Hello,

We sell drone kits by catalogue to school clubs and small workshops. We need a bare frame for a five-inch FPV racing quadcopter, which buyers fit out themselves. We expect to order 120 a year and want to pay at most 90 euros each, complete with screws.

Our kit fixes these sizes. The propellers are 127 mm across, and their tips must stay at least 5 mm apart. Motors take M3 screws on 16 x 16 or 16 x 19 mm bases, and the shaft clip needs a 7 mm opening. The boards are 27 mm square with M3 holes on a 20 x 20 mm square, and the stack is 30 mm tall. The camera is 19 mm wide and high, ends 8 mm behind its M2 side pivots, and must tilt from level to 50 degrees. A 15 mm strap holds the battery.

Each motor with propeller weighs 40 g, the boards 40 g, the camera 10 g and the battery 220 g. Each motor pulls 15 N at full throttle, and should then move less than 1 mm. Pupils crash. A knock of 100 N at one motor must leave no permanent bend. Harder crashes will do damage, but nothing may break into splinters. Whatever is damaged at one corner must be replaceable on its own, at the field, with one hex key.

We have budgeted 67 g for the frame with its screws. If that clashes with the rule on splinters, the rule comes first. The assembled frame must fit our 185 x 185 x 85 mm carton insert. It will land in wet grass and be put away damp.

Please tell us what you propose, and where it falls short.

Regards,
Purchasing, school kits

**Design reasoning**

**What the crash asks, and what flight asks**

The equipment weighs 4 × 40 + 40 + 10 + 220 = 430 g, so the craft takes off at about half a kilogram. Four motors pull 60 N, which makes flight an easy load. The 100 N knock at one motor sizes the arms, and the 1 mm limit at 15 N checks their stiffness.

**How far apart the motors sit**

Tips 5 mm apart need motor centres 132 mm apart, or a diagonal of 187 mm. The carton insert would allow about 219 mm with the motor pads used here. That would lengthen each arm by about 14.5 mm, raise its root stress by a fifth and add weight. I take 190 mm. Neighbouring motors are then 134.4 mm apart, the tips clear by 7.4 mm, and each propeller passes the tower's posts by 6 mm.

**Four loose arms in a sandwich**

One plate with all four arms cut in it has the fewest pieces, but one bent arm scraps the lot. I use four identical arms between a bottom and a mid plate. Each root is a right-angled point, and the four points meet at the centre with 0.2 mm between flanks. Two M3 screws hold each arm, 14.1 and 22.6 mm from the centre. With both out, the arm slides out along its length.

The inner screws fall on the 20 mm board square, so longer ones could also carry the boards, but an arm would then no longer come off by itself. The outer screws run up into the posts. Taken as a couple between the two screws, the knock puts 100 × (95 − 14.1) / 8.5 = 950 N on the outer one. Tightened to 0.8 N m, it clamps with about 0.8 / (0.2 × 0.003) = 1,330 N, so the joint stays shut at that torque. Scatter in friction and tightening can take 30% off, though, and 930 N would let it open.

**Metal that bends, at a price in grams**

Carbon laminate is the light choice. Even with solid arms, it would take about 17 g off the flat pieces and meet the mass budget, but it breaks into splinters, which the brief rules out. Aluminium bends first. 6061-T6 yields at about 275 MPa, too little for the arm, so all flat pieces are 7075-T6, which yields at about 500 MPa.

The arm's weakest section is at the outer screw hole, where 5.2 mm of its 8.4 mm width is left. The moment is 100 N × 72.4 mm = 7,240 N mm. On 5 mm plate with chamfered edges, that gives 7,240 × 2.5 / 52 = about 350 MPa. Solid 4 mm plate would see more than 520 MPa and stay bent.

To win back weight, each arm has a channel 4 mm wide and 3.5 mm deep in its underside, and a round pocket in its root. Together they save about 2.6 g an arm. The channel starts 29 mm out, beyond both screws, and the stress there is about 325 MPa. At full thrust the arm sags about 15 × 69³ / (3 × 72,000 × 50) = 0.5 mm.

**A motor pad for two screws**

A round pad for four screws would be about 26 mm across and add more than 2 g at the end of every arm. I use a lens 30 mm long and 13 mm wide, with two slots for opposite screws 16 to 19 mm apart. An 8 mm hole clears the shaft clip.

**The tower round the boards**

Four posts stand on a 32 mm square. At 5.5 mm across they pass the corner of a 27 mm board by 0.8 mm; on a 30 mm square they would hit it. They are 37 mm long, 7 mm more than the stack's height, which leaves room for the nuts, strap and plugs. They are turned from 6061-T6 and tapped at both ends.

A 1.5 mm top plate closes the tower. It has a window for the camera's lead and slots for cable ties.

**A canopy that sets the camera gap**

Two loose cheeks would leave the camera's gap to the builder. One piece with a bridge at the rear fixes it at 19.1 mm, and the camera's side screws draw the cheeks in. The camera's lower rear corner swings on a radius of √(9.5² + 8²) = 12.4 mm. The pivots therefore sit 12.5 mm above the top plate.

The price rules out moulding. A simple mould at an assumed 3,000 euros would add 25 euros to each of the first year's frames. PA12 printed from powder needs no tool and no supports, and allows hollow cheeks with 1.2 mm walls. Each hollow has a 5 mm hole to let the powder out.

Nylon creeps under a tight screw. A metal sleeve in each foot carries the clamp load straight to the top plate and post, and the rim of the screw head keeps the canopy down.

**Flat pieces for a router**

At 120 frames a year, routing from sheet needs only a program and a fixture. It asks for inner corners that a 3 mm cutter can reach, and none in the outlines or windows is tighter than 1.5 mm in radius. Most edges are chamfered 0.2 or 0.3 mm for hands, wires and strap. The pieces are anodised against damp, and the steel screws are plated with black zinc-nickel.

**Bought pieces**

There are twelve M3 button screws, all with a 2 mm key: four each of 12, 14 and 10 mm. Four hardened clinch nuts go into the mid plate, and four knurled sleeves into the canopy. The nuts stay put when an arm comes off.

**Strap and wires**

The strap rises through two opposite windows in the bottom plate and crosses the mid plate under the boards. Motor wires run along the tops of the arms and enter between the posts. The camera's lead drops through the top plate.

**A pad between screws and battery**

The battery hangs under the bottom plate, where eight screw heads stand out by 1.65 mm. In a crash they could pierce a cell and start a fire. A firm pad 3 mm thick keeps the battery 1.35 mm clear of them. It has a 6.6 mm hole round each head, through which the key and the screws still pass, and four notches for the strap.

The pad is printed in PA12 like the canopy and weighs 3 g. The strap holds it in flight. A collar pressed into the round window of the bottom plate keeps it there while the battery is off.

**Putting it together, and changing an arm**

1. Press the nuts into the mid plate and the sleeves into the canopy.
2. Lay the arms on the bottom plate, points together, then add the mid plate.
3. Run in the inner screws, then fit the posts with their screws.
4. Add the top plate, the canopy and the top screws. Every screw takes removable thread locker.
5. Press the battery pad into the bottom plate from below.

To change an arm, take off the battery, undo two screws from below and slide the arm out, then move its motor to the new one.

**Check against the brief**

- Propeller gap: met at 7.4 mm with the arms square. Play in the screw holes can let an arm swing by a millimetre or two at the motor, so the spacing between neighbouring motors must be checked before the last tightening.
- Carton insert: met, 164 x 164 x 74 mm over motor pads and battery pad.
- Motor and board fits: met for the hole patterns, but the 12 mm inner screws supplied don't reach the boards, which need the short posts asked for below and screws of their own. The stack has 37 mm of height, of which those posts and the screw heads on top of the boards may together take at most 37 − 30 = 7 mm. Whether that leaves enough thread in the posts must still be checked.
- Camera fit: to be tested, as 0.1 mm of side play is less than a print can be relied on to hold.
- Camera tilt: to be tested. On paper it reaches 50 degrees, but the corner clears the plate by under 0.1 mm, which printing tolerance can use up. A deeper camera, or one with a cable tie under it, tilts less. The pivots have to go higher, for which the carton insert leaves 85 − 74 = 11 mm.
- Strap: it passes the windows, but the clinch nuts stand 13.7 mm apart, so a 15 mm strap laps each row by about 0.65 mm. To be tested with the slimmer posts asked for below.
- Movement at full throttle: about 0.5 mm for the arm. The give of the plates is to be tested.
- Knock of 100 N: the arm holds an upward knock by calculation, but its joint needs 950 / 1,330 = 71% of the full clamp to stay shut. What a hand-held key and thread locker really give has to be measured before release. A sideways one may shift the arm within its screw clearance, and the centre plates have not been calculated; both are to be tested.
- No splinters: met for the metal pieces. How the nylon canopy and battery pad break is to be tested.
- One key, one corner: met for the bare frame only. On a fitted-out craft whose inner screws also carry the boards, it is missed: the top nut must come off too, and the motor's own screws may need another key. The clinch nuts must give way to short posts tapped at both ends, at most 20 − 15 = 5 mm across, so that the boards get their own screws from above; their height and their hold against turning have to be worked out. Eight motor screws for the same 2 mm key must come with the frame.
- Damp: the flat pieces and screws have finishes chosen for it, while the posts and sleeves are bare aluminium. To be tested.
- Mass: missed. Arms 37, centre plates 12, posts 7, top plate 4, canopy 6.5, battery pad 3 and fasteners 12 make about 82 g, 15 g over. This is the cost of the splinter rule. The changes asked for here add to it.
- Price: not costed. Routed flat pieces, one arm pattern and a canopy without a mould serve it, but quotes for 120 a year must first be set against your 90 euros.

Other weak spots:

- Each motor has only two screws. Their hold in the 100 N knock has to be worked out.
- The arm with its motor rings near √(30,000 / 0.042) / 2π = 135 Hz, which the rotor passes at about 8,000 rpm. The shaking there has to be measured with your motors.
- PA12 does little to damp the camera, so the picture needs a test flight.
- The wall between each sleeve hole and the canopy's arch is only 0.35 mm at its foot, where the hole's lead-in cuts into it. Pressing in the sleeve could split it, so the arch must become narrower.
- The battery pad's collar is printed, and may come out too loose to grip. The pad could then get lost while the battery is off, and no battery may be strapped on without it. It needs a catch that doesn't depend on the print's exact size.

The model that follows doesn't yet have the board posts, the motor screws, the higher camera pivots, the narrower arch or the pad's catch. Its release has to wait for all five, and for the clamp to be measured. For the screws, please tell us how deep your motors are tapped.

design.py (build123d, millimetres) builds the pieces and their assembly, and ends with product, the parts list, where each made piece names the folder of its shop programs. Its other words: bodies: what moves as one, the first standing still; joins: how the copies of a body hold; order: each copy with the way it comes from, and how far; yearly: how many are made in a year; spec: the ratings, loads, sizes and flows of such a product; tools: tool points with their payload.

FILE: design.py
"""Bare frame of a five-inch FPV racing quadcopter: true X, sandwich centre, tower and camera canopy. The front is -y."""

import math

from build123d import *


FRAME_MATERIAL = "aluminium 7075-T6"
CANOPY_MATERIAL = "PA12"
M3, M3_PITCH = 3, 0.5
M3_CLEAR = 3.2
HEAD_H = 1.65  # ISO 7380 M3 button head
STACK_PITCH = 20  # 20 x 20 M3 flight controller standard
POST_PITCH = 32
PLATE_EDGE = 0.2  # chamfer for straps and wires

# Arm
MOTOR_R = 95
ARM_ANGLES = (45, 135, 225, 315)
ARM_T = 5
ARM_ROOT_W, ARM_TIP_W = 9, 6  # at the frame's centre and at the motor
ARM_EDGE = 0.3  # chamfer for hands and wires
ROOT_PLAY = 0.1  # on each flank of the pointed root
ROOT_TIP_R = 1
PAD_ANGLE = -45
PAD_W, PAD_ARC_R, PAD_TIP_R = 13, 24, 2.5
PAD_NOOK_R, PAD_BLEND_R = 1.5, 28
SHAFT_CLEAR = 8
MOTOR_SCREWS = (16, 19)  # 16 x 16 and 16 x 19 M3 motor bases, two opposite screws

POCKET_DEPTH, POCKET_FLOOR_R = 3.5, 0.5
CHANNEL_W, CHANNEL_FROM, CHANNEL_TO = 4, 29, 89
ROOT_POCKET_D, ROOT_POCKET_X = 6.5, 6.5

# Centre plates
PLATE_T = 2
EAR_R = 3.5
MID_SIDE = 13.5  # from the centre to each hollow side
MID_WINDOW, MID_WINDOW_R = 14, 2
BOTTOM_W = 48
BOTTOM_CORNER_R = 4  # under the arms
BRACE_W = 3
STRAP_WINDOW_R = 1.5
BOTTOM_WINDOW_D = 18  # under the arms' roots

# Battery pad, thicker than the screw heads it surrounds; the frame stands on it
BATTERY_PAD_W, BATTERY_PAD_T = 44, 3
BATTERY_PAD_EDGE = 0.4  # chamfer toward the cells
BATTERY_PAD_WINDOW_D = 15
HEAD_HOLE_D = 6.6
STRAP_NOTCH_W, STRAP_NOTCH_DEPTH = 17, 7
COLLAR_D, COLLAR_H = 18.05, 1.5  # pressed into the bottom plate's round window

# Press nut: an M3 self-clinching nut on top of the mid plate, 5 from the nearest edge (4.8 at least)
NUT_BODY_D, NUT_BODY_T = 6.3, 1.5
NUT_SHANK_D, NUT_SHANK_L = 4.2, 0.9  # its hole has the same size, and keeps its sharp edges

# Standoff
POST_D, POST_L = 5.5, 37
POST_EDGE = 0.2
TAP_DEPTH, CORE_D, MOUTH_D = 8, 2.5, 3.4  # the core hole runs through

# Top plate
TOP_T = 1.5
TOP_SIDE, TOP_FRONT = 16, 11.5  # from the centre to the hollow sides
TOP_REAR = 16  # under the canopy's bridge
LEAD_WINDOW, LEAD_WINDOW_R = (6, 5.5), 1.5
TIE_SLOT_W, TIE_SLOT_L = 3, 5.5
TIE_ROW_Y = 7.5
TIE_X, OUTER_TIE_X = 7, 12
FRONT_SLOT_L, FRONT_SLOT_Y = 6, -6.5

# Canopy
CANOPY_W, CANOPY_H = 41, 23.5
CAMERA_GAP = 19.1  # 19 micro FPV camera; its two side screws draw the cheeks onto it
FOOT_T, FOOT_R = 4.5, 3.5
FLANK_R = 26
RIM_R = 1.2
RECESS_R = 3.3
ARCH_W, ARCH_H = 26, 7.5
BRIDGE_W, BRIDGE_T, BRIDGE_EDGE = 10, 3, 0.6
PIVOT_Y, PIVOT_Z = -4.5, 12.5  # a camera whose back and plug end within 8 of its pivots tilts 0 to 60 degrees; 9 gives 32, and 10 gives 25
PIVOT_BORE_D = 6
PIVOT_D, PIVOT_WALL = 2.6, 3  # for the camera's own M2 x 6 side screws and washers
CHEEK_WALL = 1.2  # the cheeks are hollow
POWDER_HOLE_D, POWDER_HOLE_Y = 5, 3  # in the crown of each arch
HEAD_SEAT_D = 6.2

# Sleeve: an M3 compression limiter in each foot of the canopy, through which the top screw clamps the top plate metal to metal
SLEEVE_L = 3
SLEEVE_D = 4.75  # its knurl is 5.1 across and cuts its own grooves in the printed hole; drawn plain
SLEEVE_HOLE_D, SLEEVE_LEAD_IN = 4.7, 0.3

# Screws, all tightened to 0.8 N m
ARM_SCREW_L = 12  # through both plates and the arm into the press nut; a longer one also carries the boards
POST_SCREW_L = 14
TOP_SCREW_L = 10  # its head lies in the canopy's foot
HEAD_D, HEAD_RIM, HEAD_TOP_D = 5.7, 0.25, 2.6
KEY_AF, KEY_DEPTH = 2, 1.1

# Levels
BOTTOM_Z = BATTERY_PAD_T
ARM_Z = BOTTOM_Z + PLATE_T
MID_Z = ARM_Z + ARM_T
POST_Z = MID_Z + PLATE_T
TOP_Z = POST_Z + POST_L
CANOPY_Z = TOP_Z + TOP_T

CORNERS = ((1, 1), (-1, 1), (-1, -1), (1, -1))
STACK_XY = [(x * STACK_PITCH / 2, y * STACK_PITCH / 2) for x, y in CORNERS]
POST_XY = [(x * POST_PITCH / 2, y * POST_PITCH / 2) for x, y in CORNERS]
ARM_HOLES = [(pitch / math.sqrt(2), 0) for pitch in (STACK_PITCH, POST_PITCH)]
UPRIGHT = (Align.CENTER, Align.CENTER, Align.MIN)


def nearest(shapes, point):
    return shapes.sort_by_distance(point)[0]


def face_edges(part):
    """The edges of a flat piece's lower and upper face."""
    faces = part.faces().sort_by(Axis.Z)
    return faces[0].edges() + faces[-1].edges()


def hollow_radius(side):
    """Radius of the hollow side that touches two ears and passes this far from the centre."""
    half = POST_PITCH / 2
    drop = half - side
    return (half**2 + drop**2 - EAR_R**2) / (2 * (EAR_R + drop))


def eared_outline(*sides):
    """Four round ears on the standoffs, joined by hollow sides toward +x, +y, -x and -y."""
    ears = [Vector(place) for place in POST_XY]
    hollows = []
    for k, side in enumerate(sides):
        touch = ears[0] + (Vector(side + hollow_radius(side), 0) - ears[0]).normalized() * EAR_R
        hollows.append([Vector(p).rotate(Axis.Z, 90 * k) for p in ((touch.X, -touch.Y), (side, 0), touch)])
    with BuildSketch() as outline:
        with BuildLine():
            for hollow, ear, following in zip(hollows, ears, hollows[1:] + hollows[:1]):
                ThreePointArc(*hollow)
                ThreePointArc(hollow[-1], ear + ear.normalized() * EAR_R, following[0])
        make_face()
    return outline.sketch


def mid_outline():
    return eared_outline(MID_SIDE, MID_SIDE, MID_SIDE, MID_SIDE)


def top_outline():
    return eared_outline(TOP_SIDE, TOP_REAR, TOP_SIDE, TOP_FRONT)


def arm_outline():
    """A tapered shank with a right-angled point at the root, and a lens-shaped motor pad."""
    pad = Location((MOTOR_R, 0), PAD_ANGLE)
    with BuildSketch() as outline:
        with Locations(pad):
            for side, mode in ((1, Mode.ADD), (-1, Mode.INTERSECT)):
                with Locations((0, side * (PAD_ARC_R - PAD_W / 2))):
                    Circle(PAD_ARC_R, mode=mode)
        fillet(vertices(), PAD_TIP_R)
        point = ROOT_PLAY * math.sqrt(2)
        shoulder = (point + ARM_ROOT_W / 2, ARM_ROOT_W / 2)
        Polygon((point, 0), (shoulder[0], -shoulder[1]), (MOTOR_R, -ARM_TIP_W / 2), (MOTOR_R, ARM_TIP_W / 2), shoulder, align=None)
        fillet(nearest(vertices(), (0, 0)), ROOT_TIP_R)
        fillet(nearest(vertices(), (MOTOR_R - PAD_W, ARM_TIP_W / 2)), PAD_NOOK_R)
        fillet(nearest(vertices(), (MOTOR_R - PAD_W / 2, -ARM_TIP_W / 2)), PAD_BLEND_R)
    return outline.sketch


def motor_slots():
    close, wide = MOTOR_SCREWS
    with BuildSketch() as slots:
        with Locations((MOTOR_R, 0)), PolarLocations((close + wide) / 4, 2, PAD_ANGLE):
            SlotCenterToCenter((wide - close) / 2, M3_CLEAR)
    return slots.sketch


def arm_pockets():
    """A channel along the shank, whose walls thin toward the motor, and a round pocket in the root."""
    with BuildSketch() as pockets:
        with Locations(((CHANNEL_FROM + CHANNEL_TO) / 2, 0)):
            SlotOverall(CHANNEL_TO - CHANNEL_FROM, CHANNEL_W)
        with Locations((ROOT_POCKET_X, 0)):
            Circle(ROOT_POCKET_D / 2)
    return pockets.sketch


def make_arm():
    with BuildPart() as arm:
        extrude(arm_outline(), ARM_T)
        extrude(motor_slots(), ARM_T, mode=Mode.SUBTRACT)
        with Locations((MOTOR_R, 0)):
            Hole(SHAFT_CLEAR / 2)
        with Locations(ARM_HOLES):
            Hole(M3_CLEAR / 2)
        chamfer(face_edges(arm), ARM_EDGE)
        extrude(arm_pockets(), POCKET_DEPTH, mode=Mode.SUBTRACT)
        fillet(edges(Select.LAST).group_by(Axis.Z)[-1], POCKET_FLOOR_R)
    return arm.part


def bottom_outline():
    with BuildSketch() as outline:
        RectangleRounded(BOTTOM_W, BOTTOM_W, BOTTOM_CORNER_R)
    return outline.sketch


def strap_window():
    """Between the mid plate's hollow side and a straight brace. A 15 battery strap passes here and over the mid plate."""
    radius = hollow_radius(MID_SIDE)
    with BuildSketch() as window:
        with Locations((MID_SIDE + radius, 0)):
            Circle(radius)
        Rectangle(BOTTOM_W - 2 * BRACE_W, BOTTOM_W, mode=Mode.INTERSECT)
        fillet(vertices(), STRAP_WINDOW_R)
    return window.sketch


def make_bottom_plate():
    with BuildPart() as plate:
        extrude(bottom_outline(), PLATE_T)
        with BuildSketch():
            with PolarLocations(0, len(CORNERS)):
                add(strap_window())
            Circle(BOTTOM_WINDOW_D / 2)
        extrude(amount=PLATE_T, mode=Mode.SUBTRACT)
        with Locations(STACK_XY + POST_XY):
            Hole(M3_CLEAR / 2)
        chamfer(face_edges(plate), PLATE_EDGE)
    return plate.part


def make_battery_pad():
    """It keeps the battery off the screw heads. Its notches let the strap by."""
    with BuildPart() as pad:
        with BuildSketch():
            RectangleRounded(BATTERY_PAD_W, BATTERY_PAD_W, BOTTOM_CORNER_R)
            with PolarLocations(BATTERY_PAD_W / 2, len(CORNERS)):
                RectangleRounded(2 * STRAP_NOTCH_DEPTH, STRAP_NOTCH_W, STRAP_WINDOW_R, mode=Mode.SUBTRACT)
        extrude(amount=BATTERY_PAD_T)
        with BuildSketch(Plane.XY.offset(BATTERY_PAD_T)):
            Circle(COLLAR_D / 2)
        extrude(amount=COLLAR_H)
        Hole(BATTERY_PAD_WINDOW_D / 2)
        with Locations(STACK_XY + POST_XY):
            Hole(HEAD_HOLE_D / 2)
        chamfer(pad.faces().sort_by(Axis.Z)[0].edges(), BATTERY_PAD_EDGE)
    return pad.part


def mid_window():
    with BuildSketch() as window:
        RectangleRounded(MID_WINDOW, MID_WINDOW, MID_WINDOW_R)
    return window.sketch


def make_mid_plate():
    with BuildPart() as plate:
        extrude(mid_outline(), PLATE_T, dir=(0, 0, 1))
        extrude(mid_window(), PLATE_T, mode=Mode.SUBTRACT)
        with Locations(POST_XY):
            Hole(M3_CLEAR / 2)
        chamfer(face_edges(plate), PLATE_EDGE)
        with Locations(STACK_XY):
            Hole(NUT_SHANK_D / 2)
    return plate.part


def top_openings():
    """A window for the camera's lead, and slots for cable ties."""
    with BuildSketch() as openings:
        with Locations((0, TIE_ROW_Y)):
            RectangleRounded(*LEAD_WINDOW, LEAD_WINDOW_R)
            with GridLocations(2 * OUTER_TIE_X, 0, 2, 1):
                SlotOverall(TIE_SLOT_L, TIE_SLOT_W, rotation=90)
        with GridLocations(2 * TIE_X, 2 * TIE_ROW_Y, 2, 2):
            SlotOverall(TIE_SLOT_L, TIE_SLOT_W, rotation=90)
        with Locations((0, FRONT_SLOT_Y)):
            SlotOverall(FRONT_SLOT_L, TIE_SLOT_W)
    return openings.sketch


def make_top_plate():
    with BuildPart() as plate:
        extrude(top_outline(), TOP_T, dir=(0, 0, 1))
        extrude(top_openings(), TOP_T, mode=Mode.SUBTRACT)
        with Locations((0, 0), *POST_XY):
            Hole(M3_CLEAR / 2)
        chamfer(face_edges(plate), PLATE_EDGE)
    return plate.part


def make_standoff():
    with BuildPart() as post:
        Cylinder(POST_D / 2, POST_L, align=UPRIGHT)
        chamfer(face_edges(post), POST_EDGE)
        with BuildSketch(Plane.XZ):
            Polygon((0, 0), (MOUTH_D / 2, 0), (M3 / 2, (MOUTH_D - M3) / 2), (M3 / 2, TAP_DEPTH), (0, TAP_DEPTH), align=None)
            mirror(about=Plane.XZ.offset(-POST_L / 2))
        revolve(axis=Axis.Z, mode=Mode.SUBTRACT)
        Hole(CORE_D / 2)
    return post.part


def arch_outline():
    with BuildSketch() as outline:
        with BuildLine():
            arch = ThreePointArc((-ARCH_W / 2, 0), (0, ARCH_H), (ARCH_W / 2, 0))
            Line(arch @ 0, arch @ 1)
        make_face()
    return outline.sketch


def cheek_room():
    """The hollow in the +x cheek, one wall inside its faces and round the pivot's bore, and its powder hole."""
    half, inner = CANOPY_W / 2, CAMERA_GAP / 2
    with BuildPart() as room:
        with BuildSketch(Plane.YZ.offset(inner + CHEEK_WALL)):
            with Locations((0, FOOT_T)):
                Ellipse(half - CHEEK_WALL, CANOPY_H - FOOT_T - CHEEK_WALL)
            with Locations((0, CHEEK_WALL)):
                Rectangle(POST_PITCH - 2 * (RECESS_R + CHEEK_WALL), CANOPY_H, align=(Align.CENTER, Align.MIN), mode=Mode.INTERSECT)
            offset(arch_outline(), CHEEK_WALL, mode=Mode.SUBTRACT)
            with Locations((PIVOT_Y, PIVOT_Z)):
                Circle(PIVOT_BORE_D / 2 + CHEEK_WALL, mode=Mode.SUBTRACT)
        extrude(amount=half - inner - 2 * CHEEK_WALL)
        with BuildSketch(Plane.XZ):
            with Locations((half - FLANK_R, FOOT_T)):
                Circle(FLANK_R - CHEEK_WALL)
        extrude(amount=CANOPY_W, both=True, mode=Mode.INTERSECT)
        with Locations(((half + inner) / 2, POWDER_HOLE_Y)):
            Cylinder(POWDER_HOLE_D / 2, ARCH_H + 2 * CHEEK_WALL, align=UPRIGHT)
    return room.part


def make_canopy():
    half, inner, rise = CANOPY_W / 2, CAMERA_GAP / 2, CANOPY_H - FOOT_T
    with BuildPart() as canopy:
        # One cheek: an elliptical arch from the side, a curved flank from the front
        with BuildSketch(Plane.YZ.offset(inner)):
            with Locations((0, FOOT_T)):
                Ellipse(half, rise)
            split(bisect_by=Plane.XZ.offset(-FOOT_T), keep=Keep.BOTTOM)
            Rectangle(CANOPY_W, FOOT_T, align=(Align.CENTER, Align.MIN))
        extrude(amount=half - inner)
        with BuildSketch(Plane.XZ):
            with Locations((half - FLANK_R, FOOT_T)):
                Circle(FLANK_R)
            Rectangle(half, FOOT_T, align=Align.MIN)
        extrude(amount=CANOPY_W, both=True, mode=Mode.INTERSECT)
        rim = [edge for edge in edges() if edge.geom_type != GeomType.LINE and edge.center().Z > FOOT_T]
        fillet(rim + list(edges().filter_by(Axis.Z)), RIM_R)
        # Recesses for the screw heads, and a foot under each
        recess = 2 * (half - POST_PITCH / 2 + RECESS_R)
        with BuildSketch():
            with Locations((half, half), (half, -half)):
                RectangleRounded(recess, recess, RECESS_R)
        extrude(amount=CANOPY_H, mode=Mode.SUBTRACT)
        with BuildSketch():
            RectangleRounded(CANOPY_W, CANOPY_W, FOOT_R)
            with Locations((half, half), (half, -half)):
                RectangleRounded(recess, recess, RECESS_R, mode=Mode.INTERSECT)
        extrude(amount=FOOT_T)
        # Half of the bridge between the rear feet
        with BuildSketch(Plane.YZ):
            with Locations((half, 0)):
                Rectangle(BRIDGE_W, BRIDGE_T, align=(Align.MAX, Align.MIN))
            fillet(nearest(vertices(), (0, BRIDGE_T)), BRIDGE_EDGE)
        extrude(amount=inner + RIM_R)
        # Arch under the cheek
        with BuildSketch(Plane.YZ.offset(inner)):
            add(arch_outline())
        extrude(amount=half, dir=(1, 0, 0), mode=Mode.SUBTRACT)
        add(cheek_room(), mode=Mode.SUBTRACT)
        # Camera pivot
        with Locations(Plane.YZ.offset(half)), Locations((PIVOT_Y, PIVOT_Z)):
            CounterBoreHole(PIVOT_D / 2, PIVOT_BORE_D / 2, half - inner - PIVOT_WALL)
        mirror(about=Plane.YZ)
        # Seats for the screw heads, and holes for the sleeves, which go in from below
        with Locations((0, 0, FOOT_T)), Locations(POST_XY):
            CounterBoreHole(SLEEVE_HOLE_D / 2, HEAD_SEAT_D / 2, FOOT_T - SLEEVE_L)
        chamfer(edges(Select.LAST).group_by(Axis.Z)[0], SLEEVE_LEAD_IN)
    return canopy.part


def make_sleeve():
    with BuildPart() as sleeve:
        Cylinder(SLEEVE_D / 2, SLEEVE_L, align=UPRIGHT)
        Hole(M3_CLEAR / 2)
    return sleeve.part


def make_press_nut():
    """The body's underside is at z = 0."""
    with BuildPart() as nut:
        Cylinder(NUT_BODY_D / 2, NUT_BODY_T, align=UPRIGHT)
        with BuildSketch():
            Circle(NUT_SHANK_D / 2)
        extrude(amount=-NUT_SHANK_L)
        Hole(M3 / 2)
    return nut.part


def button_screw(length):
    """ISO 7380 M3."""
    with BuildPart() as screw:
        with BuildSketch(Plane.XZ):
            with BuildLine():
                Polyline((HEAD_TOP_D / 2, HEAD_H), (0, HEAD_H), (0, -length), (CORE_D / 2, -length), (M3 / 2, (M3 - CORE_D) / 2 - length),
                         (M3 / 2, 0), (HEAD_D / 2, 0), (HEAD_D / 2, HEAD_RIM))
                RadiusArc((HEAD_TOP_D / 2, HEAD_H), (HEAD_D / 2, HEAD_RIM), M3)
            make_face()
        revolve(axis=Axis.Z)
        with BuildSketch(Plane.XY.offset(HEAD_H)):
            RegularPolygon(KEY_AF / 2, 6, major_radius=False)
        extrude(amount=-KEY_DEPTH, mode=Mode.SUBTRACT)
    return screw.part


def make_arm_screw():
    return button_screw(ARM_SCREW_L)


def make_post_screw():
    return button_screw(POST_SCREW_L)


def make_top_screw():
    return button_screw(TOP_SCREW_L)


if __name__ == "__main__":
    arm, standoff, press_nut, sleeve = make_arm(), make_standoff(), make_press_nut(), make_sleeve()
    arm_screw, post_screw, top_screw = make_arm_screw(), make_post_screw(), make_top_screw()
    assembly = Compound(children=[
        Location((0, 0, BOTTOM_Z)) * make_bottom_plate(),  # Bottom plate-1
        *[Location((0, 0, ARM_Z), (0, 0, angle)) * arm for angle in ARM_ANGLES],  # Arm
        Location((0, 0, MID_Z)) * make_mid_plate(),  # Mid plate-1
        *[Location((x, y, POST_Z)) * press_nut for x, y in STACK_XY],  # Press nut
        *[Location((x, y, BOTTOM_Z), (180, 0, 0)) * arm_screw for x, y in STACK_XY],  # Arm screw
        *[Location((x, y, POST_Z)) * standoff for x, y in POST_XY],  # Standoff
        *[Location((x, y, BOTTOM_Z), (180, 0, 0)) * post_screw for x, y in POST_XY],  # Standoff screw
        Location((0, 0, TOP_Z)) * make_top_plate(),  # Top plate-1
        Location((0, 0, CANOPY_Z)) * make_canopy(),  # Canopy-1
        *[Location((x, y, CANOPY_Z)) * sleeve for x, y in POST_XY],  # Sleeve
        *[Location((x, y, CANOPY_Z + SLEEVE_L)) * top_screw for x, y in POST_XY],  # Top screw
        Location((0, 0, 0)) * make_battery_pad(),  # Battery pad-1
    ])


def four(piece):
    return [f"{piece}-{n}" for n in range(1, len(CORNERS) + 1)]


def m3_thread(start, end):
    return {"male": False, "d": M3, "pitch": M3_PITCH, "from": [0, 0, start], "to": [0, 0, end]}


FRAME_FINISH = "#45474b anodised aluminium"
SCREW_FINISH = "blackened steel"  # class 10.9, black zinc-nickel against wet grass
ABOVE, BELOW = [0, 0, 1], [0, 0, -1]
THRUST = 15  # newtons from each of the owner's motors at full throttle
KNOCK = 100  # newtons at one motor in a crash
MOTORS = [[MOTOR_R * math.cos(math.radians(a)), MOTOR_R * math.sin(math.radians(a)), MID_Z] for a in ARM_ANGLES]

# The frame is bare: motors, boards, camera, battery and strap are the owner's, so it has no drives, joints or cables.
product = {
    "name": "FPV racing quadcopter frame",
    "yearly": 120,
    "pieces": {
        "Bottom plate": {"folder": "bottom_plate", "material": FRAME_MATERIAL, "finish": FRAME_FINISH},
        "Arm": {"folder": "arm", "material": FRAME_MATERIAL, "finish": FRAME_FINISH},
        "Mid plate": {"folder": "mid_plate", "material": FRAME_MATERIAL, "finish": FRAME_FINISH},
        "Top plate": {"folder": "top_plate", "material": FRAME_MATERIAL, "finish": FRAME_FINISH},
        "Standoff": {"folder": "standoff", "material": "aluminium 6061-T6", "finish": "aluminium",
                     "threads": [m3_thread(0, TAP_DEPTH), m3_thread(POST_L, POST_L - TAP_DEPTH)]},
        "Canopy": {"folder": "canopy", "material": CANOPY_MATERIAL, "finish": "#3c9140 plastic"},  # dyed after printing
        "Battery pad": {"folder": "battery_pad", "material": CANOPY_MATERIAL, "finish": "#3c9140 plastic"},  # printed and dyed with the canopy
        "Press nut": {"bought": "CLINCH M3", "finish": "blackened steel"},  # the hardened type, for sheet to 90 HRB
        "Sleeve": {"bought": f"knurled compression limiter M3, {SLEEVE_D} x {M3_CLEAR} x {SLEEVE_L}", "material": "aluminium 6061-T6", "finish": "aluminium"},
        "Arm screw": {"bought": f"ISO7380 M3x{ARM_SCREW_L}", "finish": SCREW_FINISH},
        "Standoff screw": {"bought": f"ISO7380 M3x{POST_SCREW_L}", "finish": SCREW_FINISH},
        "Top screw": {"bought": f"ISO7380 M3x{TOP_SCREW_L}", "finish": SCREW_FINISH},
    },
    "bodies": {"frame": ["Bottom plate-1"]},
    "joins": [*[[nut, "Mid plate-1", "press"] for nut in four("Press nut")], *[[name, "Canopy-1", "press"] for name in four("Sleeve")],
              ["Battery pad-1", "Bottom plate-1", "press"]],
    "order": [
        {"group": "mid plate with nuts", "steps": [{"put": ["Mid plate-1"]}, {"put": four("Press nut"), "from": ABOVE, "travel": 10}]},
        {"group": "canopy with sleeves", "steps": [{"put": ["Canopy-1"]}, {"put": four("Sleeve"), "from": BELOW, "travel": 10}]},
        {"put": ["Bottom plate-1"]},
        *[{"put": [name], "from": ABOVE, "travel": 15} for name in four("Arm")],
        {"put": ["@mid plate with nuts"], "from": ABOVE, "travel": 15},
        {"put": four("Arm screw"), "from": BELOW, "travel": 20},
        {"put": four("Standoff"), "from": ABOVE, "travel": 15},
        {"put": four("Standoff screw"), "from": BELOW, "travel": 20},
        {"put": ["Top plate-1"], "from": ABOVE, "travel": 15},
        {"put": ["@canopy with sleeves"], "from": ABOVE, "travel": 15},
        {"put": four("Top screw"), "from": ABOVE, "travel": 35},
        {"put": ["Battery pad-1"], "from": BELOW, "travel": 10},
    ],
    "tools": [
        {"on": "Bottom plate-1", "at": [0, 0, BOTTOM_Z], "payload_kg": 0.22},  # battery
        {"on": "Mid plate-1", "at": [0, 0, POST_Z], "payload_kg": 0.04},  # boards
        {"on": "Canopy-1", "at": [0, PIVOT_Y, CANOPY_Z + PIVOT_Z], "payload_kg": 0.01},  # camera
        *[{"on": name, "at": at, "payload_kg": 0.04} for name, at in zip(four("Arm"), MOTORS)],  # motor and propeller
    ],
    "spec": {
        "grams": 67,
        "mates": [["Mid plate-1", f"holes {STACK_PITCH}"]],
        "loads": [*[{"on": name, "newtons": THRUST, "way": ABOVE, "at": at} for name, at in zip(four("Arm"), MOTORS)],
                  {"on": "Arm-1", "newtons": KNOCK, "way": ABOVE, "at": MOTORS[0]}],
    },
}
